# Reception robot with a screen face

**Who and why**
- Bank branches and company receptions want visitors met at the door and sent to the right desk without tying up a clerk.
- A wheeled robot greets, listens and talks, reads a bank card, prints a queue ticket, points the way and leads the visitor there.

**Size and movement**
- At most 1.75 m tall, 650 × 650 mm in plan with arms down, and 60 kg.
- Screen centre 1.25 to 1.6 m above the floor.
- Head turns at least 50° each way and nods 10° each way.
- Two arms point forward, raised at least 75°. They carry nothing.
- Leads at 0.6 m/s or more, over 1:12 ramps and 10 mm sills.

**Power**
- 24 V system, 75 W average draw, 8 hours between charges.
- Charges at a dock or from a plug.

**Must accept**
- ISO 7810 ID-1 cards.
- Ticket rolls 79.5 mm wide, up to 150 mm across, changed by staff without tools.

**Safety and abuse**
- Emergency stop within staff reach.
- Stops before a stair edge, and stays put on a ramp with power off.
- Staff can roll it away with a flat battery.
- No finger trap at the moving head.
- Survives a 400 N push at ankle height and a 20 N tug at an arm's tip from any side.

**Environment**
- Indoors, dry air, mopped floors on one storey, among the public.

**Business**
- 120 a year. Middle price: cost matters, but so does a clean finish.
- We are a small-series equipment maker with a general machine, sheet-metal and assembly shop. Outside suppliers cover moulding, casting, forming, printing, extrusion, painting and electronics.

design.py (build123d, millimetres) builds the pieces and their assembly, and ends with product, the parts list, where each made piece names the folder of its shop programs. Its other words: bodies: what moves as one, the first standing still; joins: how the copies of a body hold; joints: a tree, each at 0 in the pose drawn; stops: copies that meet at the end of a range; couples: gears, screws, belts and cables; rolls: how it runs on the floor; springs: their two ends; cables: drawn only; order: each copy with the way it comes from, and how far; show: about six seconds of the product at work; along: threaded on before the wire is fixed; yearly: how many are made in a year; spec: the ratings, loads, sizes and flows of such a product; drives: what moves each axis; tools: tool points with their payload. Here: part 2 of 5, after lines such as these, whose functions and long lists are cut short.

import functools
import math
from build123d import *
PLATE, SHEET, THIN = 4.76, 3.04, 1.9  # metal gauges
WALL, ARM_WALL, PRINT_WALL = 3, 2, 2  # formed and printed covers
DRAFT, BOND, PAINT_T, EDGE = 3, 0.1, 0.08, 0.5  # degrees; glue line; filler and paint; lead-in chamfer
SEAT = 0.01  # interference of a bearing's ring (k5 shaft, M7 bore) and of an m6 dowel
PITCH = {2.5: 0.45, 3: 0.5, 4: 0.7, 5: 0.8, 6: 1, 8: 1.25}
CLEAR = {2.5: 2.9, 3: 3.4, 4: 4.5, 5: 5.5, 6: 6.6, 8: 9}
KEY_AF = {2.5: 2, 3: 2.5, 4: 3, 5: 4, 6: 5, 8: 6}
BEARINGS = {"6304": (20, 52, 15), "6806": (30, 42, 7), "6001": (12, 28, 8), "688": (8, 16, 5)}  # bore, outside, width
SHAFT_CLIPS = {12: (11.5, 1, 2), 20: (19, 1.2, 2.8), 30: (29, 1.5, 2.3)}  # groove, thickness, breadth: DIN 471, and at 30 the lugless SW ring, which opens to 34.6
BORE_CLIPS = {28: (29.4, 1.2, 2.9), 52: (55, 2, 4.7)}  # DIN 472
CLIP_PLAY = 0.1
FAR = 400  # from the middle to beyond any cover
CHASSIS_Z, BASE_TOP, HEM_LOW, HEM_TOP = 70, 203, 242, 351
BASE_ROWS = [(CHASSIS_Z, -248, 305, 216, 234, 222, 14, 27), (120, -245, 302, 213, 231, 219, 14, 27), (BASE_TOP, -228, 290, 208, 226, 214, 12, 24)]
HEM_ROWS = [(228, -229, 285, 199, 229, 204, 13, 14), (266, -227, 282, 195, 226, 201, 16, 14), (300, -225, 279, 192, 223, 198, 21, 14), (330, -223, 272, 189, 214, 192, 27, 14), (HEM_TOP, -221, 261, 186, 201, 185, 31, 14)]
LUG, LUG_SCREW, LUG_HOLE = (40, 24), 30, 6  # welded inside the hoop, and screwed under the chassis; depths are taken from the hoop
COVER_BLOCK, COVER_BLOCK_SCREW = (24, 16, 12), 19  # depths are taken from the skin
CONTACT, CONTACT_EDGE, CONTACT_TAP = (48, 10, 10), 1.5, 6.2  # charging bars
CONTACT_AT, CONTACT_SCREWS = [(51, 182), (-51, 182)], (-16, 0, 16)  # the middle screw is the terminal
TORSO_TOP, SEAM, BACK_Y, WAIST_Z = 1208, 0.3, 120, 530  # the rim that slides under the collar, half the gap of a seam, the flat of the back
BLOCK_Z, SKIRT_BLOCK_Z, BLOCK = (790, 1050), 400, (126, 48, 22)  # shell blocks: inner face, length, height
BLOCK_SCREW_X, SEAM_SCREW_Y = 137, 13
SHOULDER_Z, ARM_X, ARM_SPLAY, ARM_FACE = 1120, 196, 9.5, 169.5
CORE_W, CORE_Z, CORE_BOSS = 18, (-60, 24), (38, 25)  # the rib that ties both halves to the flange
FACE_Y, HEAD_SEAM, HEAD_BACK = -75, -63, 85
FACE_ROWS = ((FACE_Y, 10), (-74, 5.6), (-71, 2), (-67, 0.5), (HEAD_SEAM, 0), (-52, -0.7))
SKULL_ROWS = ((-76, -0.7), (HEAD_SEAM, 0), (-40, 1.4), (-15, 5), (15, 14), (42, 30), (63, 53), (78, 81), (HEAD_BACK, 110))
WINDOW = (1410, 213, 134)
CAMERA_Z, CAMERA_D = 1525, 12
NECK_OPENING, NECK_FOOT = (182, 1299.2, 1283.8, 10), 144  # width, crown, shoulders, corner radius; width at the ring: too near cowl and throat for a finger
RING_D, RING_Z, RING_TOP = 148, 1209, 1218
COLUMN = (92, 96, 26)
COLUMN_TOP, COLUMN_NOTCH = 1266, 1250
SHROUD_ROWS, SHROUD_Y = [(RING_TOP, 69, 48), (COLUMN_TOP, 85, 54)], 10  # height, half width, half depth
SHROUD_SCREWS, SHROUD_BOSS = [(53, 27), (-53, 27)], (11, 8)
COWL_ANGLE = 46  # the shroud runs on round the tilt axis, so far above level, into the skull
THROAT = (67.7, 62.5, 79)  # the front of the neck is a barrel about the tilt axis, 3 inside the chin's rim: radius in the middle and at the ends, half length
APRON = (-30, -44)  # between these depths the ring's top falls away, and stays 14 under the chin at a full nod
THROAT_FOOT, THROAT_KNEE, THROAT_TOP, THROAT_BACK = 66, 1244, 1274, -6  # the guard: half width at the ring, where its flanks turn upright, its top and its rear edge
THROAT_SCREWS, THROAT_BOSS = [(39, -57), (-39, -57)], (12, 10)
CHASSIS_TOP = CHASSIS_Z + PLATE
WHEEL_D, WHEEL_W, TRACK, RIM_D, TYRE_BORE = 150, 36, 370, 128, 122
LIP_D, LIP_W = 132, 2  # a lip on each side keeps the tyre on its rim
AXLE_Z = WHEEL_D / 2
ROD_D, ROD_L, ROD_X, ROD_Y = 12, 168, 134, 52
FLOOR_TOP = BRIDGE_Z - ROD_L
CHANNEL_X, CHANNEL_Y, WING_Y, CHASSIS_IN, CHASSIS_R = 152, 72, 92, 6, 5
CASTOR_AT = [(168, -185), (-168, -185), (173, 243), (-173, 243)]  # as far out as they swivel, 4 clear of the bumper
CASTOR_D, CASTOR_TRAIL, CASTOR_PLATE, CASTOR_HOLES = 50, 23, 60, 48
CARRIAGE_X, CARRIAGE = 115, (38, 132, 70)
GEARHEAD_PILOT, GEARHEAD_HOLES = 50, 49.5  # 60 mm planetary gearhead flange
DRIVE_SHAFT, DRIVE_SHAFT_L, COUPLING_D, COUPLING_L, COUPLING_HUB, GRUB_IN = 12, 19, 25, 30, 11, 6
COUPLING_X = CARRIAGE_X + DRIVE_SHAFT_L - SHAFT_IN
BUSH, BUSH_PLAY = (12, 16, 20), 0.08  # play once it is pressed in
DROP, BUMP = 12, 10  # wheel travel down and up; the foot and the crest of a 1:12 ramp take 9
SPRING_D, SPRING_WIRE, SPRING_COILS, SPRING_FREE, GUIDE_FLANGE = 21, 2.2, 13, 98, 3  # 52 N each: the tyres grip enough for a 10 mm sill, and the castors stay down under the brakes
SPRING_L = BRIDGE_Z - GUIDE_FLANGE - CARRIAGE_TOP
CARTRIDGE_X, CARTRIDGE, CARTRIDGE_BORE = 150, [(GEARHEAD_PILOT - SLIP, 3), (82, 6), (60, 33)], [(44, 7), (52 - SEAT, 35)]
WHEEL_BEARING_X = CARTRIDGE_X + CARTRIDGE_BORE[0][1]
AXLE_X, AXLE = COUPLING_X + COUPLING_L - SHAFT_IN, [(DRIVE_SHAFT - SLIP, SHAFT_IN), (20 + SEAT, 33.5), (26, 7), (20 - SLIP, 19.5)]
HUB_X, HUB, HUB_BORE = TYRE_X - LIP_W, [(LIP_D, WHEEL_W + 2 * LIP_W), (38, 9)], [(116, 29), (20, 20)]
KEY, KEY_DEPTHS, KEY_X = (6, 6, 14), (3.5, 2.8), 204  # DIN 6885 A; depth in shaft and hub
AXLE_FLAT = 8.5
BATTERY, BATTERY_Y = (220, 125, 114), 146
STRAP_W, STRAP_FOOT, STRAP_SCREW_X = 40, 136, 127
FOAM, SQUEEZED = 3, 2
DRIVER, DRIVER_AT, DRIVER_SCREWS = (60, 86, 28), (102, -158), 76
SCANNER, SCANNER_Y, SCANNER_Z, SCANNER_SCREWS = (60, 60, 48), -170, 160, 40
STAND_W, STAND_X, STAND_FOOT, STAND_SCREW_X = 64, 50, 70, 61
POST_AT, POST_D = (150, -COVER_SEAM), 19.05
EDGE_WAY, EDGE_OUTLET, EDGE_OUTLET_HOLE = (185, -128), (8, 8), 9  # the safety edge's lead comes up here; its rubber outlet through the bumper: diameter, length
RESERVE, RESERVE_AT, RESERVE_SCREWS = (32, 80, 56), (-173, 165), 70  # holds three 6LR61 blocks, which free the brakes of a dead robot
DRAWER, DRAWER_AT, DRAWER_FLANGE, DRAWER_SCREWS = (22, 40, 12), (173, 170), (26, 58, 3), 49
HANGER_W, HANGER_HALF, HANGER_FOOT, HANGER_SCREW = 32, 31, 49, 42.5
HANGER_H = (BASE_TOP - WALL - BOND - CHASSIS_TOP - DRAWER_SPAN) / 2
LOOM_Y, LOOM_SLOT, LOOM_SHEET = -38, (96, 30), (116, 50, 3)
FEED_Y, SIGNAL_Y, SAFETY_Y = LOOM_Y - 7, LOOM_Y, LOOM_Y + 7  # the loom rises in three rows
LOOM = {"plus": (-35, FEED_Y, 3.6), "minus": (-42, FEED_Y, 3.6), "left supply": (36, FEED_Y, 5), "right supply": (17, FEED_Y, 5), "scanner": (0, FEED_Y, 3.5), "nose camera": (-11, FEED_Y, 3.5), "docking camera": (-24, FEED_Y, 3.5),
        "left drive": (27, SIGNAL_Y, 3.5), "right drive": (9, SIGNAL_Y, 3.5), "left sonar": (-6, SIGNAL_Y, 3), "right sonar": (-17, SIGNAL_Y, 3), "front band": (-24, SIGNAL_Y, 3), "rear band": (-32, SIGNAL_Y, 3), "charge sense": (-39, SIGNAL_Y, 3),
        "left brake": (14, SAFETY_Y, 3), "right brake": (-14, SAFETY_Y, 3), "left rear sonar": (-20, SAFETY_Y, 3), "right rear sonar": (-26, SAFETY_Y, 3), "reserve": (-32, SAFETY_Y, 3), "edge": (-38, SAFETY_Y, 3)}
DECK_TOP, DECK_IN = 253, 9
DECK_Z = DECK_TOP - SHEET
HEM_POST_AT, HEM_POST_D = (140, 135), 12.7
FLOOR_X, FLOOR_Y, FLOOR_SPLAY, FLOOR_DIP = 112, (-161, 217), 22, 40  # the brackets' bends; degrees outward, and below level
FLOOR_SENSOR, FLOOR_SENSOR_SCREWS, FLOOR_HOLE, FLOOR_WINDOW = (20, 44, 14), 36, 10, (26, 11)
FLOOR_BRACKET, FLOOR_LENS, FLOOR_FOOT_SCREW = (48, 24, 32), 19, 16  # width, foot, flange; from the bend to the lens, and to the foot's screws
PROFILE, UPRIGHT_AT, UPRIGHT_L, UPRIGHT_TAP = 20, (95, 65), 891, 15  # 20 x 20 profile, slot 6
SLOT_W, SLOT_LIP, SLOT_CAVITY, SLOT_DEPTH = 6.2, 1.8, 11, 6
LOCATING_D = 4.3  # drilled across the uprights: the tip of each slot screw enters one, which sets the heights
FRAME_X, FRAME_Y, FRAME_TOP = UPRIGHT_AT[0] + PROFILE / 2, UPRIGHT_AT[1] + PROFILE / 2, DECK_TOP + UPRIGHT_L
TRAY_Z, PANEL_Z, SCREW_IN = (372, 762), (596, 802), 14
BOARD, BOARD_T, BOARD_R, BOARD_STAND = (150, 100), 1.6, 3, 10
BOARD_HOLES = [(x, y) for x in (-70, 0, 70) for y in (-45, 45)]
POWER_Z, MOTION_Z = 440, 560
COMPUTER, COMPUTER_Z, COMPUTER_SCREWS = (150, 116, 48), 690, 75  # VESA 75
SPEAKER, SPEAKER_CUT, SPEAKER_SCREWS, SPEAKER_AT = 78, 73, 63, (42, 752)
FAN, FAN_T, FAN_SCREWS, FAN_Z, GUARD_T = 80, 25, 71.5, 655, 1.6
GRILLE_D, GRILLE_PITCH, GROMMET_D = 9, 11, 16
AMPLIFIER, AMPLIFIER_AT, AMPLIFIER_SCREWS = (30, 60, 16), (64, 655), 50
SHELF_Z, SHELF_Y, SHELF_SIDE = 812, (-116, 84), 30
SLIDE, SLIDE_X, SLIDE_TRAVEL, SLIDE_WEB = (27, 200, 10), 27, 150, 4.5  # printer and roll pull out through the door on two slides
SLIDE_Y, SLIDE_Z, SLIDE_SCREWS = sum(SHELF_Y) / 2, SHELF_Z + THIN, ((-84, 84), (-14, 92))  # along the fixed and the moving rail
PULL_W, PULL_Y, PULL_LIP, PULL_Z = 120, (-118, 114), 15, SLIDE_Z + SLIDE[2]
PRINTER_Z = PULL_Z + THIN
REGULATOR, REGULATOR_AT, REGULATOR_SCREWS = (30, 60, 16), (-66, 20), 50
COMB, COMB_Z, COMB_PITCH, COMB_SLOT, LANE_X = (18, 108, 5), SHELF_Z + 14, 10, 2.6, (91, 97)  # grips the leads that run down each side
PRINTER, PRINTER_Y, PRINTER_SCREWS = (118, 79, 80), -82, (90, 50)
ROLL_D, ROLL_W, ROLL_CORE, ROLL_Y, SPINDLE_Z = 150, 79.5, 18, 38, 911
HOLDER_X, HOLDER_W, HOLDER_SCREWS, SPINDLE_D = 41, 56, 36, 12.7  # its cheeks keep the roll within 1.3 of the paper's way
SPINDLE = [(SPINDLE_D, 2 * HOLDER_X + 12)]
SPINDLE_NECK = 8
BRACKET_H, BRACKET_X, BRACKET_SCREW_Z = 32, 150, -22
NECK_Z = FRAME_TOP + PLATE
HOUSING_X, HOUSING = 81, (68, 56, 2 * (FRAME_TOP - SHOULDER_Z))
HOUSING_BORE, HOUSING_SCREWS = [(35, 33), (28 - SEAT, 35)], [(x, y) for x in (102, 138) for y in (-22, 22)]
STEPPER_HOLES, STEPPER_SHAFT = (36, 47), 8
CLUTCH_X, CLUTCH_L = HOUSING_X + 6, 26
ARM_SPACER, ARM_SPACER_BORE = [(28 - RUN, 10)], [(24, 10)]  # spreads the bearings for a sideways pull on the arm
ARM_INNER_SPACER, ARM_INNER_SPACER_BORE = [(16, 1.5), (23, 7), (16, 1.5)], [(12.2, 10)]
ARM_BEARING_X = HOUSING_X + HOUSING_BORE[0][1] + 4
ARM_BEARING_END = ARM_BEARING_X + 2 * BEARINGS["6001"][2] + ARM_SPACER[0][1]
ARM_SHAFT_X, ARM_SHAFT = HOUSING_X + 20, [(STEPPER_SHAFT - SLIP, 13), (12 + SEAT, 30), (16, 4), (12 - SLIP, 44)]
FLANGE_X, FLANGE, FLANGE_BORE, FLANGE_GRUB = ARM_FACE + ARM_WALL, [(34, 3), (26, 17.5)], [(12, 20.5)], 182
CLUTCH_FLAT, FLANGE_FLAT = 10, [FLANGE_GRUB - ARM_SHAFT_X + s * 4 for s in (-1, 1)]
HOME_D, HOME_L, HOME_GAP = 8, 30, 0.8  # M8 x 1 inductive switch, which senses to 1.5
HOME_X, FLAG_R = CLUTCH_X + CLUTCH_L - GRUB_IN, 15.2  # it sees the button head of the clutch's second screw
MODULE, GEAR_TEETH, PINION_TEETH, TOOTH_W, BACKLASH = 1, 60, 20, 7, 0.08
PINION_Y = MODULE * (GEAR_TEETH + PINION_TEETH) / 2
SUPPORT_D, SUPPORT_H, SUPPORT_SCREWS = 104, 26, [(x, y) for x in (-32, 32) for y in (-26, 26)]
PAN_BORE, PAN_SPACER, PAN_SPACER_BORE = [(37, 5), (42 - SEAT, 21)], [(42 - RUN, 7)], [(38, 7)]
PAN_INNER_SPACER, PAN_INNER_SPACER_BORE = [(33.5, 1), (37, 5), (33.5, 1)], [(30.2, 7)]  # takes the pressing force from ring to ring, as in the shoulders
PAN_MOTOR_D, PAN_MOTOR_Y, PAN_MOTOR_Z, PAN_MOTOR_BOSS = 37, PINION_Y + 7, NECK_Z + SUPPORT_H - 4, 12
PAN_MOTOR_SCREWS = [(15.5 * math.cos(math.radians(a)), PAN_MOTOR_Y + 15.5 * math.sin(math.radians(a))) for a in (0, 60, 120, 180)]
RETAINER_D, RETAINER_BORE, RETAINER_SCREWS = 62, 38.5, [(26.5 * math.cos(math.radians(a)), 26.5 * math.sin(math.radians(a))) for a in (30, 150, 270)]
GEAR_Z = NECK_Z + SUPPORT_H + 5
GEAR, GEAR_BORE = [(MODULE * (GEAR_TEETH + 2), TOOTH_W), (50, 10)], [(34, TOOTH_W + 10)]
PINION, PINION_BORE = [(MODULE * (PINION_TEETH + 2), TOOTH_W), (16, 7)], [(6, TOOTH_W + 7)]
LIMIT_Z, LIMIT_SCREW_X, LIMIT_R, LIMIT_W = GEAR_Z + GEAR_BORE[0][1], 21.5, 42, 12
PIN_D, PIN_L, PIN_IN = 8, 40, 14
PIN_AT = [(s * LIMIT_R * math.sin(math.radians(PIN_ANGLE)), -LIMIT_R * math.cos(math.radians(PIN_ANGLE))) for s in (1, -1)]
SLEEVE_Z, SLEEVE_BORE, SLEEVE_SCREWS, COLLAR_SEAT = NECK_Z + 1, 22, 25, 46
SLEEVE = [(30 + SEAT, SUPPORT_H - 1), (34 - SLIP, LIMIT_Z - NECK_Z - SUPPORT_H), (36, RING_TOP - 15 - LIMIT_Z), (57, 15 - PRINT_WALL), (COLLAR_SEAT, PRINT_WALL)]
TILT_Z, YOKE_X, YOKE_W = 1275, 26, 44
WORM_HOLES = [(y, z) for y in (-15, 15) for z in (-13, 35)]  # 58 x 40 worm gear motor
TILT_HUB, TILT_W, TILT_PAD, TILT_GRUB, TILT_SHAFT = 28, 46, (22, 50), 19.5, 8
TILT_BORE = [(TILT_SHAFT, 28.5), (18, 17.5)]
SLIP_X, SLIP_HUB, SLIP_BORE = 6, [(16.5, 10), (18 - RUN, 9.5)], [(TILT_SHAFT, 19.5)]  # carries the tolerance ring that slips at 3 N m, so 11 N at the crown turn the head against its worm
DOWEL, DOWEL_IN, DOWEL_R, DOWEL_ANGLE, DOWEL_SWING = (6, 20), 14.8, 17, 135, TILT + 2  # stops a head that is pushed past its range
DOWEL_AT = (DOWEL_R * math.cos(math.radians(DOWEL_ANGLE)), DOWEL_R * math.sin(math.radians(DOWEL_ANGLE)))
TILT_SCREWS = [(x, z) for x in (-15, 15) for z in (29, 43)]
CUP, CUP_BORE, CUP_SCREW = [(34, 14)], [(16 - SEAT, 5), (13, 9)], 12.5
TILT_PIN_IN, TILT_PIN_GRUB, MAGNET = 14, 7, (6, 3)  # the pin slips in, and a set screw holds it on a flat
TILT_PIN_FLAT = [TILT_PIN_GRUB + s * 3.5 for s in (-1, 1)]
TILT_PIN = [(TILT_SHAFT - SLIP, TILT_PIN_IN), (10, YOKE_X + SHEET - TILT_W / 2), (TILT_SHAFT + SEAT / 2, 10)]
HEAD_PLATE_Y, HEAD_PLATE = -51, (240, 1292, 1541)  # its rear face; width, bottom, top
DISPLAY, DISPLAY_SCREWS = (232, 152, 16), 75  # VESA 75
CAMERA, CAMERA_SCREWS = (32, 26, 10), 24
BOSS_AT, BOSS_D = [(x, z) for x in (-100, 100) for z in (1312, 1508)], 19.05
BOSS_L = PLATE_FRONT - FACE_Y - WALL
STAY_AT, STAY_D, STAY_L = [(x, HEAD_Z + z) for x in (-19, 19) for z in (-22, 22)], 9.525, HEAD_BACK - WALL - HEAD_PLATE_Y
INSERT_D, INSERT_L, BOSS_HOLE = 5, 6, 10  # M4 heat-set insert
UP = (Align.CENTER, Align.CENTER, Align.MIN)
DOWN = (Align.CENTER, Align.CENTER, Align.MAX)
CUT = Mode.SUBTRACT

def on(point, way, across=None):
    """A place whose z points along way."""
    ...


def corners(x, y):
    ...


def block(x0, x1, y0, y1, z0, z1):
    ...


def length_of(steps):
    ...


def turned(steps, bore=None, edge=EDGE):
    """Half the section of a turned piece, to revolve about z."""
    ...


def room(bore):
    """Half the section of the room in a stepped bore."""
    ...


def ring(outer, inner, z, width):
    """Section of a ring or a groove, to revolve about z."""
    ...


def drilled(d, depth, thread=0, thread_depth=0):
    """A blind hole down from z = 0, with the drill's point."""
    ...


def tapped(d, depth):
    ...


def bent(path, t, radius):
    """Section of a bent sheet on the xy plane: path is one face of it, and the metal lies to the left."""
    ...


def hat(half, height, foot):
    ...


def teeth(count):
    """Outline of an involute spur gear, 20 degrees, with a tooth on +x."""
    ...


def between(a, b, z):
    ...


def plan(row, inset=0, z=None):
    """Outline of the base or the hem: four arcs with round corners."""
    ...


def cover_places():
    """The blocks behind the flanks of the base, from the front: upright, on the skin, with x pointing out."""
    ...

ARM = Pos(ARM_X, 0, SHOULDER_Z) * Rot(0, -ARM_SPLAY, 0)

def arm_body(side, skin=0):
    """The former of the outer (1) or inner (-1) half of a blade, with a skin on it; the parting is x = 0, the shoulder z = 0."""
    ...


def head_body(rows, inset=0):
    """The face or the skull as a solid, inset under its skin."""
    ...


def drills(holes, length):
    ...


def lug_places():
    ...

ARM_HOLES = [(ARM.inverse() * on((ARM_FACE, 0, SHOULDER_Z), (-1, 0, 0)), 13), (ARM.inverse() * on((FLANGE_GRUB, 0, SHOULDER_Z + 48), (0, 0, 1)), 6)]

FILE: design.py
def make_arm_core():
    """Bonded round the flange and to both halves, so that a pull on the blade goes into its skins."""
    axis = ARM.inverse() * on((FLANGE_X, 0, SHOULDER_Z), (1, 0, 0))
    rib = block(-40, 40, -CORE_W / 2, CORE_W / 2, *CORE_Z) + axis * Solid.make_cylinder(CORE_BOSS[0] / 2, CORE_BOSS[1])
    with BuildPart() as core:
        for side in (1, -1):
            add(rib & block(*sorted((0, 50 * side)), -50, 50, -99, 99) & arm_body(side, -BOND))
        with Locations(axis):
            Cylinder(FLANGE[0][0] / 2 + BOND, FLANGE[0][1] + BOND, align=UP, mode=CUT)
            Cylinder(FLANGE[1][0] / 2 + BOND, length_of(FLANGE) + 1, align=UP, mode=CUT)
        add(drills(ARM_HOLES[1:], 80), mode=CUT)
    return core.part


def face_openings():
    with BuildSketch() as openings:
        with Locations((0, WINDOW[0])):
            RectangleRounded(*WINDOW[1:], 2)
        with Locations((0, CAMERA_Z)):
            Circle(CAMERA_D / 2)
    return openings.sketch


def make_face_shell():
    with BuildPart() as shell:
        add(head_body(FACE_ROWS))
        split(bisect_by=Plane.XZ.offset(SEAM - HEAD_SEAM))
        add(head_body(FACE_ROWS, WALL) & block(-200, 200, -99, HEAD_SEAM, 0, 2000), mode=CUT)
        extrude(Plane.XZ * face_openings(), 100, dir=(0, -1, 0), mode=CUT)
    return shell.part


def skull_openings():
    width, crown, shoulder, radius = NECK_OPENING
    with BuildSketch() as openings:
        with BuildLine():
            ThreePointArc((width / 2, shoulder), (0, crown), (-width / 2, shoulder))
            Polyline((-width / 2, shoulder), (-NECK_FOOT / 2, RING_TOP), (NECK_FOOT / 2, RING_TOP), (width / 2, shoulder))
        make_face()
        fillet(openings.vertices(), radius)
        with Locations(STAY_AT):
            Circle(CLEAR[4] / 2)
    return openings.sketch


def make_skull_shell():
    with BuildPart() as shell:
        add(head_body(SKULL_ROWS))
        split(bisect_by=Plane.XZ.offset(-SEAM - HEAD_SEAM), keep=Keep.BOTTOM)
        add(head_body(SKULL_ROWS, WALL) & block(-200, 200, HEAD_SEAM - 1, 99, 0, 2000), mode=CUT)
        extrude(Plane.XZ * skull_openings(), 100, both=True, mode=CUT)
    return shell.part


def throat_body(inset=0):
    """The barrel about the tilt axis: the chin's rim rides over it at a constant gap, too narrow for a finger.."""
    middle, end, half = THROAT
    with BuildPart() as barrel:
        with BuildSketch(Plane.XY.offset(TILT_Z)):
            with BuildLine():
                ThreePointArc((-half, end - inset), (0, middle - inset), (half, end - inset))
                Polyline((half, end - inset), (half, 0), (-half, 0), (-half, end - inset))
            make_face()
        revolve(axis=Axis((0, 0, TILT_Z), (1, 0, 0)))
    return barrel.part.solid()


def ring_body(inset=0):
    """The collar's ring as a solid, inset under its skin."""
    top, apron = RING_TOP - inset, RING_Z + PRINT_WALL - inset
    knee, toe = (y + inset / 4 for y in APRON)
    with BuildPart() as body:
        with Locations((0, 0, RING_Z - inset)):
            Cylinder(RING_D / 2 - inset, RING_TOP - RING_Z, align=UP)
        fillet(body.edges().group_by(Axis.Z)[-1], 2.5 - inset)
        with BuildSketch(Plane.YZ):
            Polygon((knee, top), (knee, TILT_Z), (-RING_D, TILT_Z), (-RING_D, apron), (toe, apron), align=None)
        extrude(amount=RING_D, both=True, mode=CUT)
    return body.part.solid()


def column_body(inset=0):
    """The collar's column as a solid, inset under its skin; its front is the middle of the throat."""
    width, depth, radius = COLUMN
    with BuildPart() as body:
        with BuildSketch(Plane.XY.offset(RING_Z + PRINT_WALL)), Locations((0, -depth / 2)):
            RectangleRounded(width - 2 * inset, 2 * (depth - inset), radius - inset)
        extrude(amount=COLUMN_TOP - RING_Z - PRINT_WALL)
        add(block(-width, width, -FAR, 0, RING_Z, TILT_Z) - throat_body(inset), mode=CUT)
    return body.part.solid()


def make_neck_collar():
    width, (boss, boss_h) = COLUMN[0], THROAT_BOSS
    with BuildPart() as collar:
        add(column_body())
        add(column_body(PRINT_WALL), mode=CUT)
        add(ring_body())
        add(ring_body(PRINT_WALL), mode=CUT)
        for x, y in THROAT_SCREWS:
            add(column_body(PRINT_WALL / 2) & block(x - boss / 2, x + boss / 2, -FAR, y + boss / 2, COLUMN_TOP - boss_h, COLUMN_TOP))
            with Locations((x, y, COLUMN_TOP)):
                Cylinder(INSERT_D / 2, boss_h - PRINT_WALL, align=DOWN, mode=CUT)
        with Locations((0, 0, COLUMN_NOTCH)):
            Box(2 * width, 62, 30, align=UP, mode=CUT)  # clears the tilt motor and encoder
        with Locations((0, 0, RING_TOP)):
            with GridLocations(0, YOKE_W + 3.4, 1, 2):
                Box(30, 3, 3, align=UP)  # ribs that key it to the yoke
            Cylinder(COLLAR_SEAT / 2 + 0.2, PRINT_WALL, align=DOWN, mode=CUT)
            with Locations(SHROUD_SCREWS):
                Cylinder(SHROUD_BOSS[0] / 2, SHROUD_BOSS[1], align=DOWN)
                Cylinder(INSERT_D / 2, SHROUD_BOSS[1], align=DOWN, mode=CUT)
    return collar.part


def cowl():
    """The rear half of the shroud's rim, swept about the tilt axis: the skull's edge rides over it at a constant gap, too narrow for a finger.."""
    z, half, depth = SHROUD_ROWS[1]
    with BuildPart() as hood:
        with BuildSketch(Plane((0, SHROUD_Y, z))):
            Ellipse(half, depth)
            Ellipse(half - PRINT_WALL, depth - PRINT_WALL, mode=CUT)
            split(bisect_by=Plane.XZ, keep=Keep.BOTTOM)
        revolve(axis=Axis((0, 0, TILT_Z), (1, 0, 0)), revolution_arc=100)
        split(bisect_by=Plane(Pos(0, 0, TILT_Z) * Rot(COWL_ANGLE, 0, 0)), keep=Keep.BOTTOM)
    return hood.part


def shroud_body(inset=0):
    """The shroud as a solid, inset under its skin and over its floor."""
    with BuildPart() as body:
        for z, half, depth in (between(*SHROUD_ROWS, RING_TOP + inset), SHROUD_ROWS[1]):
            with BuildSketch(Plane((0, SHROUD_Y, z))):
                Ellipse(half - inset, depth - inset)
        loft()
    return body.part.solid()


def make_neck_shroud():
    with BuildPart() as shroud:
        add(shroud_body())
        add(shroud_body(PRINT_WALL), mode=CUT)
        with BuildSketch(Plane.XY.offset(RING_TOP)):
            with Locations((0, -COLUMN[1] / 2)):
                RectangleRounded(COLUMN[0] + 0.4, 2 * COLUMN[1] + 0.4, COLUMN[2] + 0.2)
        extrude(amount=COLUMN_TOP - RING_TOP, mode=CUT)
        add(cowl())
        add(block(-64, 64, -60, 0, COLUMN_NOTCH + 5, COLUMN_TOP), mode=CUT)  # passes the tilt motor as it is slid on
        with Locations([(x, y, RING_TOP) for x, y in SHROUD_SCREWS]):
            Hole(CLEAR[4] / 2, 2 * PRINT_WALL)
    return shroud.part


def make_throat_guard():
    """Carries the throat on to both sides of the column and back to the shroud."""
    with BuildPart() as guard:
        for inset, mode in ((0, Mode.ADD), (PRINT_WALL, CUT)):
            half = [(THROAT_FOOT - inset, RING_TOP + SEAM), (THROAT[2] - inset, THROAT_KNEE), (THROAT[2] - inset, THROAT_TOP)]
            with BuildSketch(Plane.XZ.offset(-THROAT_BACK), mode=Mode.PRIVATE) as outline:
                Polygon(*half, *[(-x, z) for x, z in half[::-1]], align=None)
            add(extrude(outline.sketch, THROAT[0], mode=Mode.PRIVATE) & throat_body(inset), mode=mode)
        reach = THROAT[2] - PRINT_WALL / 2
        add(throat_body(PRINT_WALL / 2) & block(-reach, reach, -FAR, THROAT_SCREWS[0][1] + THROAT_BOSS[0] / 2, COLUMN_TOP, COLUMN_TOP + PRINT_WALL))
        add([shroud_body(-SEAM), block(-COLUMN[0] / 2 - SEAM, COLUMN[0] / 2 + SEAM, -FAR, 0, RING_Z, COLUMN_TOP)], mode=CUT)
        with Locations([(x, y, COLUMN_TOP) for x, y in THROAT_SCREWS]):
            Hole(CLEAR[4] / 2, 2 * PRINT_WALL)
    return guard.part


def make_face_boss():
    with BuildPart() as boss:
        revolve(turned([(BOSS_D, BOSS_L)]), Axis.Z)
        with Locations((0, 0, BOSS_L)):
            add(drilled(INSERT_D, BOSS_HOLE), mode=CUT)
    return boss.part


def make_display_gasket():
    with BuildPart() as gasket:
        with BuildSketch():
            RectangleRounded(*DISPLAY[:2], 3)
            RectangleRounded(WINDOW[1] + 4, WINDOW[2] + 2, 2, mode=CUT)
        extrude(amount=FOAM)
    return gasket.part


# ================================================================ Chassis and wheel drives
CASTOR_SCREWS = [(x + u, y + v) for x, y in CASTOR_AT for u, v in corners(CASTOR_HOLES / 2, CASTOR_HOLES / 2)]
DRIVER_HOLES = [(s * DRIVER_AT[0], DRIVER_AT[1] + e * DRIVER_SCREWS / 2) for s in (1, -1) for e in (1, -1)]
STRAP_HOLES = [(s * STRAP_SCREW_X, BATTERY_Y) for s in (1, -1)]
STAND_HOLES = [(s * STAND_SCREW_X, SCANNER_Y) for s in (1, -1)]
RESERVE_HOLES = [(RESERVE_AT[0], RESERVE_AT[1] + s * RESERVE_SCREWS / 2) for s in (1, -1)]
HANGER_HOLES = [(DRAWER_AT[0], DRAWER_AT[1] + s * HANGER_SCREW) for s in (1, -1)]


def cover_block_holes():
    return [tuple((at * Pos(-COVER_BLOCK_SCREW, 0)).position)[:2] for at in cover_places()]


def lug_holes():
    return [tuple((at * Pos(-LUG_SCREW, 0)).position)[:2] for at in lug_places()]


def make_chassis():
    """One plate, folded down between the castors into a channel for the drives."""
    wall, floor = CHANNEL_Y + PLATE, FLOOR_TOP - PLATE
    with BuildPart() as chassis:
        extrude(Plane.YZ * bent([(-FAR, CHASSIS_Z), (-wall, CHASSIS_Z), (-wall, floor), (wall, floor), (wall, CHASSIS_Z), (FAR, CHASSIS_Z)], PLATE, CHASSIS_R), FAR, both=True)
        extrude(plan(BASE_ROWS[0], CHASSIS_IN, 0), 100, dir=(0, 0, 1), mode=Mode.INTERSECT)
        with BuildSketch(), GridLocations(2 * CHANNEL_X + 200, 0, 2, 1):
            RectangleRounded(200, 2 * WING_Y, 5)
        extrude(amount=100, mode=CUT)
        for d, points in ((5, CASTOR_SCREWS + STRAP_HOLES + lug_holes()), (4, STAND_HOLES + HANGER_HOLES + DRIVER_HOLES + cover_block_holes()), (3, RESERVE_HOLES), (CLEAR[6], corners(*POST_AT)),
                          (CLEAR[5], corners(ROD_X, ROD_Y)), (GROMMET_D, [EDGE_WAY])):
            with Locations(points):
                Hole(d / 2, 100)
    return chassis.part


def make_rod_bridge():
    """Here and in the chassis the rods' screws have 0.5 of play, so that the carriage spaces the rods before they are tightened."""
    with BuildPart() as bridge:
        with BuildSketch():
            RectangleRounded(28, 2 * ROD_Y + 28, 6)
            with GridLocations(0, 2 * ROD_Y, 1, 2):
                Circle(CLEAR[5] / 2, mode=CUT)
        extrude(amount=PLATE)
    return bridge.part


def make_carriage():
    """Built along the axle, which is its z; its x points down."""
    thick, long, high = CARRIAGE
    with BuildPart() as carriage:
        with BuildSketch():
            RectangleRounded(high, long, 3)
            with GridLocations(GEARHEAD_HOLES, GEARHEAD_HOLES, 2, 2):
                Circle(CLEAR[5] / 2, mode=CUT)
        extrude(amount=thick)
        revolve(room([(GEARHEAD_PILOT, thick)]), Axis.Z, mode=CUT)
        with Locations([on((0, s * ROD_Y, ROD_X - CARRIAGE_X), (1, 0, 0)) for s in (1, -1)]):
            Cylinder(BUSH[1] / 2, high, mode=CUT)
        with Locations(on((0, 0, COUPLING_X + GRUB_IN - CARRIAGE_X), (-1, 0, 0))):
            Cylinder(4, high, align=UP, mode=CUT)  # the key's way to the coupling
    return carriage.part


def clip_groove(d, z, way, inside=False):
    """Section of the groove for a circlip that bears at z and lies toward way."""
    groove, t, _ = (BORE_CLIPS if inside else SHAFT_CLIPS)[d]
    outer, inner = (groove, d - SEAT) if inside else (d + SEAT, groove)
    return ring(outer, inner, min(z, z + way * (t + CLIP_PLAY)), t + CLIP_PLAY)


def make_bearing_cartridge():
    with BuildPart() as cartridge:
        revolve(turned(CARTRIDGE, CARTRIDGE_BORE), Axis.Z)
        revolve(clip_groove(52, CARTRIDGE_BORE[0][1] + 2 * BEARINGS["6304"][2], 1, inside=True), Axis.Z, mode=CUT)
        with GridLocations(GEARHEAD_HOLES, GEARHEAD_HOLES, 2, 2):
            Hole(CLEAR[5] / 2, 20)
    return cartridge.part


def flat(d, z0, z1, way=1):
    """What is milled off a shaft for a set screw: 1 mm, on +x or -x."""
    return block(*sorted((way * (d / 2 - 1), way * d)), -d, d, z0, z1)


def make_axle():
    with BuildPart() as axle:
        revolve(turned(AXLE), Axis.Z)
        revolve(clip_groove(20, WHEEL_BEARING_X - AXLE_X, -1), Axis.Z, mode=CUT)
        add(flat(DRIVE_SHAFT, 0, AXLE_FLAT), mode=CUT)
        with BuildSketch(Plane.YZ.offset(AXLE[1][0] / 2 - KEY_DEPTHS[0])), Locations((0, KEY_X - AXLE_X)):  # DIN 6885 keyway
            SlotOverall(KEY[2], KEY[0], rotation=90)
        extrude(amount=5, mode=CUT)
        with Locations((0, 0, length_of(AXLE))):
            add(tapped(8, 16), mode=CUT)
    return axle.part


def tyre_seat():
    return ring(LIP_D, RIM_D, LIP_W, WHEEL_W)


def make_wheel_hub():
    with BuildPart() as hub:
        revolve(turned(HUB, HUB_BORE), Axis.Z)
        revolve(tyre_seat(), Axis.Z, mode=CUT)
        add(block(0, HUB_BORE[1][0] / 2 + KEY_DEPTHS[1], -KEY[0] / 2, KEY[0] / 2, 0, length_of(HUB)), mode=CUT)  # DIN 6885 keyway
    return hub.part


STOP_RING = [(20, AXLE_Z - CARRIAGE[2] / 2 - DROP - FLOOR_TOP)]
GUIDE = [(SPRING_D - 2 * SPRING_WIRE - 1.2, SPRING_L - BUMP), (24, GUIDE_FLANGE)]


def make_stop_ring():
    with BuildPart() as stop:
        revolve(turned(STOP_RING, [(ROD_D + 0.2, length_of(STOP_RING))]), Axis.Z)
    return stop.part


def make_spring_guide():
    with BuildPart() as guide:
        revolve(turned(GUIDE, [(ROD_D + 0.2, length_of(GUIDE))], 0.3), Axis.Z)
    return guide.part


def make_wheel_spring():
    with BuildPart() as spring:
        revolve(ring(SPRING_D, SPRING_D - 2 * SPRING_WIRE, 0, SPRING_L), Axis.Z)
    return spring.part


def post(d, length, thread):
    with BuildPart() as piece:
        revolve(turned([(d, length)]), Axis.Z)
        with Locations(Pos(0, 0, length), Rot(180, 0, 0)):
            add(tapped(thread, 3 * thread), mode=CUT)
    return piece.part


POST_L, HEM_POST_L = DECK_Z - CHASSIS_TOP, HEM_TOP - WALL - DECK_TOP


def make_deck_post():
    return post(POST_D, POST_L, 6)


def make_hem_post():
    return post(HEM_POST_D, HEM_POST_L, 4)


def make_head_stay():
    return post(STAY_D, STAY_L, 4)


def make_battery_frame():
    """Lies under the strap's feet, and keeps the pack from sliding in a collision."""
    with BuildPart() as frame:
        with BuildSketch():
            RectangleRounded(2 * STRAP_FOOT, BATTERY[1] + 13, 6)
            RectangleRounded(BATTERY[0] + 1, BATTERY[1] + 1, 5, mode=CUT)
            with GridLocations(2 * STRAP_SCREW_X, 0, 2, 1):
                Circle(CLEAR[5] / 2, mode=CUT)
        extrude(amount=PLATE)
    return frame.part


def make_battery_strap():
    with BuildPart() as strap:
        extrude(Plane.XZ * bent(hat(BATTERY[0] / 2 - THIN + 0.5, BATTERY[2] + SQUEEZED - PLATE, STRAP_FOOT), THIN, THIN), STRAP_W / 2, both=True)
        with GridLocations(2 * STRAP_SCREW_X, 0, 2, 1):
            Hole(CLEAR[5] / 2, 10)
    return strap.part


def make_battery_pad():
    with BuildPart() as pad:
        with BuildSketch():
            RectangleRounded(BATTERY[0] - 20, STRAP_W, 4)
        extrude(amount=FOAM)
    return pad.part


def make_scanner_stand():
    with BuildPart() as stand:
        extrude(Plane.XZ * bent(hat(STAND_X - 2 * THIN, SCANNER_Z - THIN - CHASSIS_TOP, STAND_FOOT), THIN, THIN), STAND_W / 2, both=True)
        with GridLocations(2 * STAND_SCREW_X, 0, 2, 1):
            Hole(CLEAR[4] / 2, 10)
        with GridLocations(SCANNER_SCREWS, SCANNER_SCREWS, 2, 2):
            Hole(CLEAR[3] / 2, 200)
    return stand.part


def make_connector_bracket():
    """One stands on the chassis, and one hangs in the battery cover."""
    top = HANGER_H - THIN
    with BuildPart() as bracket:
        extrude(Plane.YZ * bent(hat(HANGER_HALF - THIN, top, HANGER_FOOT), THIN, THIN), HANGER_W / 2, both=True)
        with BuildSketch(Plane.XY.offset(top)):
            RectangleRounded(DRAWER[0] + 0.6, DRAWER[1] + 0.6, 2)
            with GridLocations(0, DRAWER_SCREWS, 1, 2):
                Circle(1.5)
        extrude(amount=THIN, mode=CUT)
        with GridLocations(0, 2 * HANGER_SCREW, 1, 2):
            Hole(CLEAR[4] / 2, 10)
    return bracket.part


def make_contact_bar():
    with BuildPart() as bar:
        with BuildSketch():
            SlotOverall(*CONTACT[:2])
        extrude(amount=CONTACT[2])
        chamfer(bar.edges().group_by(Axis.Z)[-1], CONTACT_EDGE)
        with Locations([on((x, 0, 0), (0, 0, -1)) for x in CONTACT_SCREWS]):
            add(tapped(4, CONTACT_TAP), mode=CUT)
    return bar.part


# ================================================================ Frame
FLOOR_BRACKETS = [Pos(s * FLOOR_X, y) * Rot(0, 0, s * turn) for y, turn in zip(FLOOR_Y, (FLOOR_SPLAY, 180 - FLOOR_SPLAY)) for s in (1, -1)]  # two in front, then two behind; -y points out
FLOOR_SEAT = Rot(FLOOR_DIP - 90, 0, 0) * Pos(0, -FLOOR_LENS, THIN) * Rot(0, 0, 90)  # of the sensor on its bracket; the beam runs along -z
FLOOR_SENSOR_HOLES = [(0, s * FLOOR_SENSOR_SCREWS / 2) for s in (1, -1)]
FLOOR_FOOT_HOLES = [(s * FLOOR_SENSOR_SCREWS / 2, FLOOR_FOOT_SCREW) for s in (1, -1)]


def make_floor_bracket():
    wide, foot, flange = FLOOR_BRACKET
    dip = math.radians(FLOOR_DIP)
    with BuildPart() as bracket:
        extrude(Plane.YZ * bent([(-flange * math.sin(dip), flange * math.cos(dip)), (0, 0), (foot, 0)], THIN, THIN), wide / 2, both=True)
        with Locations(FLOOR_FOOT_HOLES):
            Hole(CLEAR[3] / 2, 2 * THIN)
        with Locations(FLOOR_SEAT):
            Hole(FLOOR_HOLE / 2, 2 * THIN)
            with Locations(FLOOR_SENSOR_HOLES):
                Hole(1.5, 2 * THIN)
    return bracket.part

def make_deck():
    dip = math.radians(FLOOR_DIP)
    window = FLOOR_LENS / math.sin(dip) + SHEET / 2 / math.tan(dip)
    with BuildPart() as deck:
        extrude(plan(between(*HEM_ROWS[:2], DECK_TOP), DECK_IN, 0), SHEET, dir=(0, 0, 1))
        with BuildSketch():
            with Locations((0, LOOM_Y)):
                SlotOverall(*LOOM_SLOT)
            with Locations((0, 150)), GridLocations(22, 0, 9, 1):  # cooling air comes in from the scanner gap
                SlotOverall(70, 9, rotation=90)
            with Locations(FLOOR_BRACKETS):
                with Locations((0, -window)):  # for the floor sensors' beams
                    SlotOverall(*FLOOR_WINDOW, rotation=90)
                with Locations(FLOOR_FOOT_HOLES):
                    Circle(1.5)
            for d, at in ((6, POST_AT), (5, UPRIGHT_AT), (4, HEM_POST_AT)):
                with Locations(corners(*at)):
                    Circle(CLEAR[d] / 2)
        extrude(amount=SHEET, mode=CUT)
    return deck.part


def make_loom_grommet():
    """Closes the deck's slot, and grips each lead; the plugs are pushed through a slit along each row."""
    with BuildPart() as grommet:
        with BuildSketch():
            with Locations((0, LOOM_Y)):
                RectangleRounded(*LOOM_SHEET[:2], 10)
            for x, y, d in LOOM.values():
                with Locations((x, y)):
                    Circle(d / 2 - 0.15, mode=CUT)
            for row in (FEED_Y, SIGNAL_Y, SAFETY_Y):
                xs = [x for x, y, _ in LOOM.values() if y == row]
                with Locations(((min(xs) + max(xs)) / 2, row)):
                    Rectangle(max(xs) - min(xs), 1, mode=CUT)
        extrude(amount=LOOM_SHEET[2])
    return grommet.part


def make_cable_comb():
    deep, long, thick = COMB
    with BuildPart() as comb:
        with BuildSketch():
            Rectangle(deep, long, align=(Align.MIN, Align.CENTER))
            with Locations((deep, 0)), GridLocations(0, COMB_PITCH, 1, long // COMB_PITCH + 1):
                SlotOverall(2 * (deep - 4), COMB_SLOT, mode=CUT)
        extrude(amount=thick)
    return comb.part


def profile_outline():
    """Corners of the 20 x 20 profile."""
    half, mouth, cavity = PROFILE / 2, SLOT_W / 2, SLOT_CAVITY / 2
    lip, floor = half - SLOT_LIP, half - SLOT_DEPTH
    side = [(half, -half + 1), (half, -mouth), (lip, -mouth), (lip, -cavity), (cavity + 1.2, -cavity), (floor, 1.2 - floor)]
    side += [(x, -y) for x, y in side[::-1]]
    return [(x * c - y * s, x * s + y * c) for c, s in ((1, 0), (0, 1), (-1, 0), (0, -1)) for x, y in side]


def locating_holes():
    """Where each enters the upright, and its way: for tray and rear panel, then for shelf and shell brackets."""
    across_y = sorted({z for span in (TRAY_Z, PANEL_Z) for _, z in frame_holes(span)})
    across_x = [SHELF_Z + SHELF_SCREW_Z] + [z + BRACKET_SCREW_Z for z in BLOCK_Z]
    return [((0, -PROFILE / 2, z - DECK_TOP), (0, 1, 0)) for z in across_y] + [((-PROFILE / 2, 0, z - DECK_TOP), (1, 0, 0)) for z in across_x]


def make_upright():
    with BuildPart() as upright:
        with BuildSketch():
            Polygon(*profile_outline(), align=None)
            Circle((5 - PITCH[5]) / 2, mode=CUT)
        extrude(amount=UPRIGHT_L)
        with Locations(Pos(0, 0, UPRIGHT_L), Rot(180, 0, 0)):
            Cylinder(2.5, UPRIGHT_TAP, align=DOWN, mode=CUT)
        with Locations([on(at, way) for at, way in locating_holes()]):
            Cylinder(LOCATING_D / 2, PROFILE, align=UP, mode=CUT)
    return upright.part


def grid(centre, pitch):
    return [(centre[0] + u, centre[1] + v) for u, v in corners(pitch[0] / 2, pitch[1] / 2)]


def frame_holes(span):
    return grid((0, sum(span) / 2), (2 * UPRIGHT_AT[0], span[1] - span[0] - 2 * SCREW_IN))


BOARD_SCREWS = [(x, z + y) for z in (POWER_Z, MOTION_Z) for x, y in BOARD_HOLES]
COMPUTER_HOLES = grid((0, COMPUTER_Z), (COMPUTER_SCREWS,) * 2)
SPEAKERS = [SPEAKER_AT, (-SPEAKER_AT[0], SPEAKER_AT[1])]
SPEAKER_HOLES = [p for at in SPEAKERS for p in grid(at, (SPEAKER_SCREWS,) * 2)]
FAN_HOLES = grid((0, FAN_Z), (FAN_SCREWS,) * 2)
AMPLIFIER_HOLES = [(AMPLIFIER_AT[0], AMPLIFIER_AT[1] + s * AMPLIFIER_SCREWS / 2) for s in (1, -1)]
FAN_GRILLE = [(GRILLE_PITCH * (i + j / 2), FAN_Z + GRILLE_PITCH * j * math.sqrt(3) / 2) for i in range(-3, 4) for j in range(-3, 4) if abs(i + j) < 4]
PANEL_WAYS = [(s * AMPLIFIER_AT[0], PANEL_Z[0] + 14) for s in (1, -1)]  # for the leads of fan and amplifier


def panel(span, holes):
    """An upright sheet across the frame, drawn on xy with y as the height."""
    with BuildPart() as sheet:
        with BuildSketch():
            with Locations((0, sum(span) / 2)):
                RectangleRounded(2 * FRAME_X, span[1] - span[0], 5)
            for d, points in [(CLEAR[4], frame_holes(span))] + holes:
                with Locations(points):
                    Circle(d / 2, mode=CUT)
        extrude(amount=THIN)
    return sheet.part


def make_electronics_tray():
    return panel(TRAY_Z, [(4.2, BOARD_SCREWS), (CLEAR[4], COMPUTER_HOLES)])


def make_rear_panel():
    return panel(PANEL_Z, [(SPEAKER_CUT, SPEAKERS), (GRILLE_D, FAN_GRILLE), (CLEAR[3], SPEAKER_HOLES + AMPLIFIER_HOLES), (CLEAR[4], FAN_HOLES), (GROMMET_D, PANEL_WAYS)])


PRINTER_HOLES = grid((0, PRINTER_Y), PRINTER_SCREWS)
HOLDER_HOLES = [(0, ROLL_Y + s * HOLDER_SCREWS / 2) for s in (1, -1)]
SLIDE_HOLES = [[(s * SLIDE_X, SLIDE_Y + y) for s in (1, -1) for y in ys] for ys in SLIDE_SCREWS]
REGULATOR_HOLES = [(REGULATOR_AT[0], REGULATOR_AT[1] + s * REGULATOR_SCREWS / 2) for s in (1, -1)]
SHELF_X, SHELF_SCREW_Z = FRAME_X - PROFILE, SHELF_SIDE - 10


def make_printer_shelf():
    with BuildPart() as shelf:
        extrude(Plane.XZ.offset(-SHELF_Y[1]) * bent([(-SHELF_X, SHELF_SIDE), (-SHELF_X, 0), (SHELF_X, 0), (SHELF_X, SHELF_SIDE)], THIN, THIN), SHELF_Y[1] - SHELF_Y[0], dir=(0, -1, 0))
        for d, points in ((CLEAR[4], SLIDE_HOLES[0]), (CLEAR[3], REGULATOR_HOLES)):
            with Locations(points):
                Hole(d / 2, 10)
        with Locations([on((0, s * UPRIGHT_AT[1], SHELF_SCREW_Z), (1, 0, 0)) for s in (1, -1)]):
            Cylinder(CLEAR[4] / 2, 2 * FRAME_X, mode=CUT)
    return shelf.part


def make_printer_tray():
    """Its lip is the handle, and stands just behind the shut door."""
    with BuildPart() as tray:
        extrude(Plane.YZ * bent([(PULL_Y[0], 0), (PULL_Y[1], 0), (PULL_Y[1], PULL_LIP)], THIN, THIN), PULL_W / 2, both=True)
        with Locations(PRINTER_HOLES + HOLDER_HOLES + SLIDE_HOLES[1]):
            Hole(CLEAR[4] / 2, 10)
    return tray.part


def make_roll_holder():
    seat, half = SPINDLE_Z - PRINTER_Z, HOLDER_X + THIN
    with BuildPart() as holder:
        extrude(Plane.XZ * bent([(-half, seat + 10), (-half, 0), (half, 0), (half, seat + 10)], THIN, THIN), HOLDER_W / 2, both=True)
        with BuildSketch(Plane.YZ), Locations((0, seat + 15 + 0.2)):
            SlotCenterToCenter(30, SPINDLE_NECK + 0.4, rotation=90)
        extrude(amount=half, both=True, mode=CUT)
        with GridLocations(0, HOLDER_SCREWS, 1, 2):
            Hole(CLEAR[4] / 2, 10)
    return holder.part


SPINDLE_GROOVES = [(length_of(SPINDLE) / 2 + s * (HOLDER_X + THIN / 2) - 1.25, 2.5) for s in (-1, 1)]


def make_roll_spindle():
    with BuildPart() as spindle:
        revolve(turned(SPINDLE), Axis.Z)
        for z, width in SPINDLE_GROOVES:
            revolve(ring(SPINDLE_D, SPINDLE_NECK, z, width), Axis.Z, mode=CUT)
    return spindle.part


def make_shell_bracket():
    """Its web lies on the uprights; the top of its flange is z = 0."""
    with BuildPart() as bracket:
        extrude(Plane.XZ * bent([(BRACKET_X, 0), (FRAME_X, 0), (FRAME_X, -BRACKET_H)], THIN, THIN), FRAME_Y, both=True)
        with BuildSketch():
            Polygon((FRAME_X, -FRAME_Y), (FRAME_X + 14, -FRAME_Y), (BRACKET_X, -BLOCK[1] / 2), (BRACKET_X, BLOCK[1] / 2), (FRAME_X + 14, FRAME_Y), (FRAME_X, FRAME_Y), align=None)
        extrude(amount=-BRACKET_H, mode=Mode.INTERSECT)
        with Locations((BLOCK_SCREW_X, 0)):
            Hole(CLEAR[4] / 2, 10)
        with Locations([on((FRAME_X, s * UPRIGHT_AT[1], BRACKET_SCREW_Z), (1, 0, 0)) for s in (1, -1)]):
            Hole(CLEAR[4] / 2, 10)
    return bracket.part


def make_shoulder_plate():
    with BuildPart() as plate:
        with BuildSketch() as outline:
            Rectangle(2 * FRAME_X + 4, 2 * FRAME_Y + 4)
            Rectangle(2 * (HOUSING_X + HOUSING[0]) - 2, HOUSING[1] + 4)
            fillet(outline.vertices(), 6)
            holes = [(CLEAR[5], corners(*UPRIGHT_AT) + SUPPORT_SCREWS), (CLEAR[4], [(s * x, y) for x, y in HOUSING_SCREWS for s in (1, -1)]),
                     (PAN_BORE[0][0], [(0, 0)]), (PAN_MOTOR_D + 3, [(0, PAN_MOTOR_Y)]), (GROMMET_D, [(0, -LIMIT_R)])]
            for d, points in holes:
                with Locations(points):
                    Circle(d / 2, mode=CUT)
        extrude(amount=PLATE)
    return plate.part


# ================================================================ Shoulders
def housing_grooves():
    """A circlip on each side of the bearings lets their seat be bored through, in line with the motor's pilot."""
    return [clip_groove(28, x - HOUSING_X, way, inside=True) for x, way in ((ARM_BEARING_END, 1), (ARM_BEARING_X, -1))]


def make_shoulder_housing():
    """Built along the shaft, which is its z; its x points down."""
    long, wide, high = HOUSING
    with BuildPart() as housing:
        with BuildSketch():
            RectangleRounded(high, wide, 2)
        extrude(amount=long)
        revolve(room(HOUSING_BORE), Axis.Z, mode=CUT)
        revolve(housing_grooves(), Axis.Z, mode=CUT)
        with Locations([on((x, y, 0), (0, 0, -1)) for x, y in grid((0, 0), STEPPER_HOLES)]):
            add(tapped(3, 8), mode=CUT)
        with Locations([on((-high / 2, y, x - HOUSING_X), (-1, 0, 0)) for x, y in HOUSING_SCREWS]):
            add(tapped(4, 9), mode=CUT)
        for x, d in ((CLUTCH_X + GRUB_IN, 7), (HOME_X, HOME_D)):  # the key's ways to the clutch; the second then takes the home switch
            with Locations(on((0, 0, x - HOUSING_X), (1, 0, 0))):
                Cylinder(d / 2, high, align=UP, mode=CUT)
    return housing.part


def make_shoulder_spacer():
    with BuildPart() as spacer:
        revolve(turned(ARM_SPACER, ARM_SPACER_BORE, 0.3), Axis.Z)
    return spacer.part


def make_shoulder_inner_spacer():
    with BuildPart() as spacer:
        revolve(turned(ARM_INNER_SPACER, ARM_INNER_SPACER_BORE, 0.3), Axis.Z)
    return spacer.part


def make_shoulder_shaft():
    with BuildPart() as shaft:
        revolve(turned(ARM_SHAFT), Axis.Z)
        revolve(clip_groove(12, ARM_BEARING_X - ARM_SHAFT_X, -1), Axis.Z, mode=CUT)
        add([flat(STEPPER_SHAFT, 0, CLUTCH_FLAT), flat(12, *FLANGE_FLAT, -1)], mode=CUT)
    return shaft.part


def make_arm_flange():
    with BuildPart() as flange:
        revolve(turned(FLANGE, FLANGE_BORE), Axis.Z)
        with Locations(on((0, 0, FLANGE_GRUB - FLANGE_X), (-1, 0, 0))):
            Cylinder(2.5, 20, align=UP, mode=CUT)
    return flange.part


# ================================================================ Pan and tilt
def support_outline():
    with BuildSketch() as outline:
        Circle(SUPPORT_D / 2)
        with Locations((0, PAN_MOTOR_Y)):
            RectangleRounded(PAN_MOTOR_D + 12, PAN_MOTOR_D + 12, 10)
        fillet(outline.vertices().filter_by(lambda v: 1 < v.Y < PAN_MOTOR_Y), 12)
    return outline.sketch


def make_neck_support():
    with BuildPart() as support:
        extrude(support_outline(), SUPPORT_H, dir=(0, 0, 1))
        revolve(room(PAN_BORE), Axis.Z, mode=CUT)
        with Locations((0, PAN_MOTOR_Y)):
            Cylinder(PAN_MOTOR_D / 2 + 1, PAN_MOTOR_Z - NECK_Z, align=UP, mode=CUT)
        for d, points in ((PAN_MOTOR_BOSS + 0.1, [(0, PINION_Y)]), (CLEAR[3], PAN_MOTOR_SCREWS), (HOME_D, [(0, -LIMIT_R)])):
            with Locations(points):
                Hole(d / 2, SUPPORT_H)
        with Locations([(x, y, SUPPORT_H) for x, y in RETAINER_SCREWS]):
            add(tapped(3, 8), mode=CUT)
        with Locations([(x, y, SUPPORT_H) for x, y in PIN_AT]):
            Cylinder(PIN_D / 2, PIN_IN, align=DOWN, mode=CUT)
            add(drilled(PIN_D - 0.2, PIN_IN + 1.5), mode=CUT)
        with Locations([on((x, y, 0), (0, 0, -1)) for x, y in SUPPORT_SCREWS]):
            add(tapped(5, 10), mode=CUT)
    return support.part


def make_bearing_spacer():
    with BuildPart() as spacer:
        revolve(turned(PAN_SPACER, PAN_SPACER_BORE, 0.3), Axis.Z)
    return spacer.part


def make_pan_inner_spacer():
    with BuildPart() as spacer:
        revolve(turned(PAN_INNER_SPACER, PAN_INNER_SPACER_BORE, 0.3), Axis.Z)
    return spacer.part


def make_bearing_retainer():
    with BuildPart() as retainer:
        with BuildSketch():
            Circle(RETAINER_D / 2)
            Circle(RETAINER_BORE / 2, mode=CUT)
            with Locations(RETAINER_SCREWS):
                Circle(CLEAR[3] / 2, mode=CUT)
        extrude(amount=THIN)
    return retainer.part


GEAR_GRUB, PINION_GRUB = TOOTH_W + 5, TOOTH_W + 3.3
SLEEVE_FLAT = [GEAR_Z + GEAR_GRUB - SLEEVE_Z + s * 3.5 for s in (-1, 1)]


def make_neck_sleeve():
    top = length_of(SLEEVE)
    with BuildPart() as sleeve:
        revolve(turned(SLEEVE, [(SLEEVE_BORE, top)]), Axis.Z)
        revolve(clip_groove(30, NECK_Z + PAN_BORE[0][1] - SLEEVE_Z, -1), Axis.Z, mode=CUT)
        add(flat(34, *SLEEVE_FLAT).rotate(Axis.Z, -90), mode=CUT)
        with Locations((0, 0, top)), GridLocations(SLEEVE_SCREWS, SLEEVE_SCREWS, 2, 2):
            add(tapped(4, 9), mode=CUT)
    return sleeve.part


def gear(steps, bore, count):
    with BuildPart() as wheel:
        revolve(turned(steps, bore, 0.3), Axis.Z)
        with BuildSketch():
            Circle(steps[0][0])
            add(teeth(count), mode=CUT)
        extrude(amount=TOOTH_W, mode=CUT)
    return wheel.part


def make_pan_gear():
    with BuildPart() as wheel:
        add(gear(GEAR, GEAR_BORE, GEAR_TEETH))
        with Locations(on((0, 0, GEAR_GRUB), (0, -1, 0))):
            Cylinder(2, 30, align=UP, mode=CUT)
        with Locations((0, 0, length_of(GEAR))), GridLocations(2 * LIMIT_SCREW_X, 0, 2, 1):
            add(tapped(3, 7), mode=CUT)
    return wheel.part


def make_pan_pinion():
    with BuildPart() as wheel:
        add(gear(PINION, PINION_BORE, PINION_TEETH))
        with Locations(on((0, 0, PINION_GRUB), (1, 0, 0))):
            Cylinder(1.5, 10, align=UP, mode=CUT)
    return wheel.part


def make_limit_plate():
    """Its tongue covers the home switch, and meets a pin past each end of the range."""
    with BuildPart() as plate:
        with BuildSketch():
            Circle(GEAR[1][0] / 2 + 2)
            with Locations((0, -LIMIT_R / 2 - 3)):
                RectangleRounded(LIMIT_W, LIMIT_R + 6, 2)
            Circle(SLEEVE[2][0] / 2 + 0.2, mode=CUT)
            with GridLocations(2 * LIMIT_SCREW_X, 0, 2, 1):
                Circle(CLEAR[3] / 2, mode=CUT)
        extrude(amount=THIN)
    return plate.part


def make_yoke():
    axis, half = TILT_Z - RING_TOP, YOKE_X + SHEET
    with BuildPart() as yoke:
        extrude(Plane.XZ * bent([(-half, axis + 10.5), (-half, 0), (half, 0), (half, axis + 42)], SHEET, SHEET), YOKE_W / 2, both=True)
        Hole(SLEEVE_BORE / 2, 10)
        with GridLocations(SLEEVE_SCREWS, SLEEVE_SCREWS, 2, 2):
            Hole(CLEAR[4] / 2, 10)
        with BuildSketch(Plane.YZ), Locations((0, axis)):  # the motor's cheek
            Circle(7)
            with Locations(WORM_HOLES):
                Circle(CLEAR[4] / 2)
            SlotArc(Edge.make_circle(DOWEL_R, start_angle=DOWEL_ANGLE - DOWEL_SWING, end_angle=DOWEL_ANGLE + DOWEL_SWING), DOWEL[0] + 0.6)
        extrude(amount=half, mode=CUT)
        with BuildSketch(Plane.YZ), Locations((0, axis)):  # the bearing's cheek, with the way in for the motor's screws
            Circle(6.5)
            with GridLocations(2 * CUP_SCREW, 0, 2, 1):
                Circle(1.5)
            with Locations([(y, z) for y, z in WORM_HOLES if z < 0]):
                Circle(4.1)
        extrude(amount=-half, mode=CUT)
    return yoke.part


def tilt_outline():
    """The head bracket from the side: hub, arm and pad."""
    low, high = TILT_PAD
    with BuildSketch() as outline:
        Polygon((HEAD_PLATE_Y, low), (HEAD_PLATE_Y + 16, low - 4), (-7, -7), (7, 7), (HEAD_PLATE_Y + 16, high), (HEAD_PLATE_Y, high), align=None)
        Circle(TILT_HUB / 2)
        fillet(outline.vertices().filter_by(lambda v: 0.1 < abs(v.Y) and math.hypot(v.X, v.Y) < TILT_HUB), 8)
        fillet(outline.vertices().filter_by(lambda v: abs(v.X - HEAD_PLATE_Y - 16) < 0.1), 10)
    return outline.sketch


PIN_GRUB_X = TILT_PIN_IN - TILT_PIN_GRUB - TILT_W / 2


def make_head_bracket():
    """Built along the tilt axis, which is its z; its y points up."""
    with BuildPart() as bracket:
        extrude(tilt_outline(), TILT_W / 2, both=True)
        revolve(Pos(0, 0, -TILT_W / 2) * room(TILT_BORE), Axis.Z, mode=CUT)
        with Locations((*DOWEL_AT, TILT_W / 2)):
            Cylinder(DOWEL[0] / 2, DOWEL_IN, align=DOWN, mode=CUT)
            add(drilled(DOWEL[0] - 0.2, DOWEL_IN + 1.5), mode=CUT)
        with Locations([on((HEAD_PLATE_Y, z, x), (-1, 0, 0)) for x, z in TILT_SCREWS]):
            add(tapped(4, 9), mode=CUT)
        with Locations(on((0, 0, TILT_GRUB), (1, 0, 0))):
            Cylinder(CLEAR[3] / 2, TILT_HUB, align=UP, mode=CUT)  # the key's way to the slip hub
        with Locations(on((0, 0, PIN_GRUB_X), (1, 0, 0))):
            Cylinder(2, TILT_HUB, align=UP, mode=CUT)  # for the pin's set screw
    return bracket.part


def make_slip_hub():
    with BuildPart() as hub:
        revolve(turned(SLIP_HUB, SLIP_BORE, 0.3), Axis.Z)
        with Locations(on((0, 0, TILT_GRUB - SLIP_X), (1, 0, 0))):
            Cylinder(2, TILT_HUB, align=UP, mode=CUT)
    return hub.part


def make_tilt_pin():
    with BuildPart() as pin:
        revolve(turned(TILT_PIN), Axis.Z)
        add(flat(TILT_SHAFT, *TILT_PIN_FLAT), mode=CUT)
        with Locations((0, 0, length_of(TILT_PIN))):
            Cylinder(MAGNET[0] / 2 + 0.05, MAGNET[1], align=DOWN, mode=CUT)
    return pin.part


def make_bearing_cup():
    with BuildPart() as cup:
        revolve(turned(CUP, CUP_BORE), Axis.Z)
        with GridLocations(2 * CUP_SCREW, 0, 2, 1):
            Hole(CLEAR[3] / 2, 20)
    return cup.part


DISPLAY_HOLES = grid((0, WINDOW[0]), (DISPLAY_SCREWS,) * 2)
CAMERA_HOLES = [(s * CAMERA_SCREWS / 2, CAMERA_Z) for s in (1, -1)]
TILT_HOLES = [(x, TILT_Z + z) for x, z in TILT_SCREWS]


def make_head_plate():
    """Drawn on xy with y as the height."""
    width, low, top = HEAD_PLATE
    with BuildPart() as plate:
        with BuildSketch() as outline:
            half = [(width / 2 - 20, low), (width / 2, low + 30), (width / 2, top - 40), (width / 2 - 14, top - 20), (30, top)]
            Polygon(*half, *[(-x, z) for x, z in half[::-1]], align=None)
            fillet(outline.vertices(), 8)
            with Locations((0, WINDOW[0])), GridLocations(160, 0, 2, 1):  # for the display's plugs, and for lightness
                RectangleRounded(50, 130, 10, mode=CUT)
            for d, points in ((CLEAR[4], DISPLAY_HOLES + TILT_HOLES + BOSS_AT), (CLEAR[2.5], CAMERA_HOLES), (10, [(0, CAMERA_Z)])):
                with Locations(points):
                    Circle(d / 2, mode=CUT)
            with Locations(STAY_AT):
                Circle(CLEAR[4] / 2, mode=CUT)
        extrude(amount=SHEET)
    return plate.part


def board():
    with BuildPart() as laminate:
        with BuildSketch():
            RectangleRounded(*BOARD, BOARD_R)
            with Locations(BOARD_HOLES):
                Circle(1.6, mode=CUT)
        extrude(amount=BOARD_T)
    return laminate.part


def make_power_board():
    return board()


def make_motion_board():
    return board()


# ================================================================ Bought parts
HEADS = {"ISO4762": {2.5: 4.5, 3: 5.5, 4: 7, 5: 8.5, 6: 10}, "ISO7380": {2.5: 4.7, 3: 5.7, 4: 7.6, 5: 9.5, 6: 10.5, 8: 14}}


@functools.cache
def make_screw(standard, d, length):
    shank = [(0, -length), (0.38 * d, -length), (d / 2, 0.12 * d - length)]
    r = HEADS.get(standard, {}).get(d, 0) / 2
    head, key = {"ISO4762": ([(d / 2, 0), (r, 0), (r, 0.9 * d), (0.9 * r, d)], KEY_AF[d]),
                 "ISO7380": ([(d / 2, 0), (r, 0), (r, 0.08 * d), (0.9 * r, 0.22 * d), (0.68 * r, 0.43 * d), (0.42 * r, 0.55 * d)], 0.62 * d),
                 "ISO4026": ([(d / 2, 0)], d / 2)}[standard]
    top = head[-1][1]
    with BuildPart() as screw:
        with BuildSketch(Plane.XZ):
            Polygon(*shank, *head, (0, top), align=None)
        revolve(axis=Axis.Z)
        with BuildSketch(Plane.XY.offset(top)):
            RegularPolygon(key / 2, 6, major_radius=False)
        extrude(amount=-0.42 * d, mode=CUT)
    return screw.part


def make_nut(d, across, high):
    with BuildPart() as nut:
        with BuildSketch():
            RegularPolygon(across / 2, 6, major_radius=False)
            Circle(d / 2, mode=CUT)
        extrude(amount=high)
    return nut.part


def make_nylon_nut(d):
    across, high = {3: (5.5, 2.4), 4: (7, 3.2)}[d]
    with BuildPart() as nut:
        add(make_nut(d, across, high))
        with Locations((0, 0, high)):
            Cone(0.47 * across, 0.4 * across, d + 1 - high, align=UP)
        Hole(d / 2)
    return nut.part


def make_tube(outer, inner, length, z=0):
    """Washers, inserts and standoffs."""
    with BuildPart() as tube:
        revolve(ring(outer, inner, z, length), Axis.Z)
    return tube.part


def make_bush():
    with BuildPart() as bush:
        revolve(turned([(BUSH[1] + 0.03, BUSH[2])], [(BUSH[0] + BUSH_PLAY, BUSH[2])], 0.3), Axis.Z)
    return bush.part
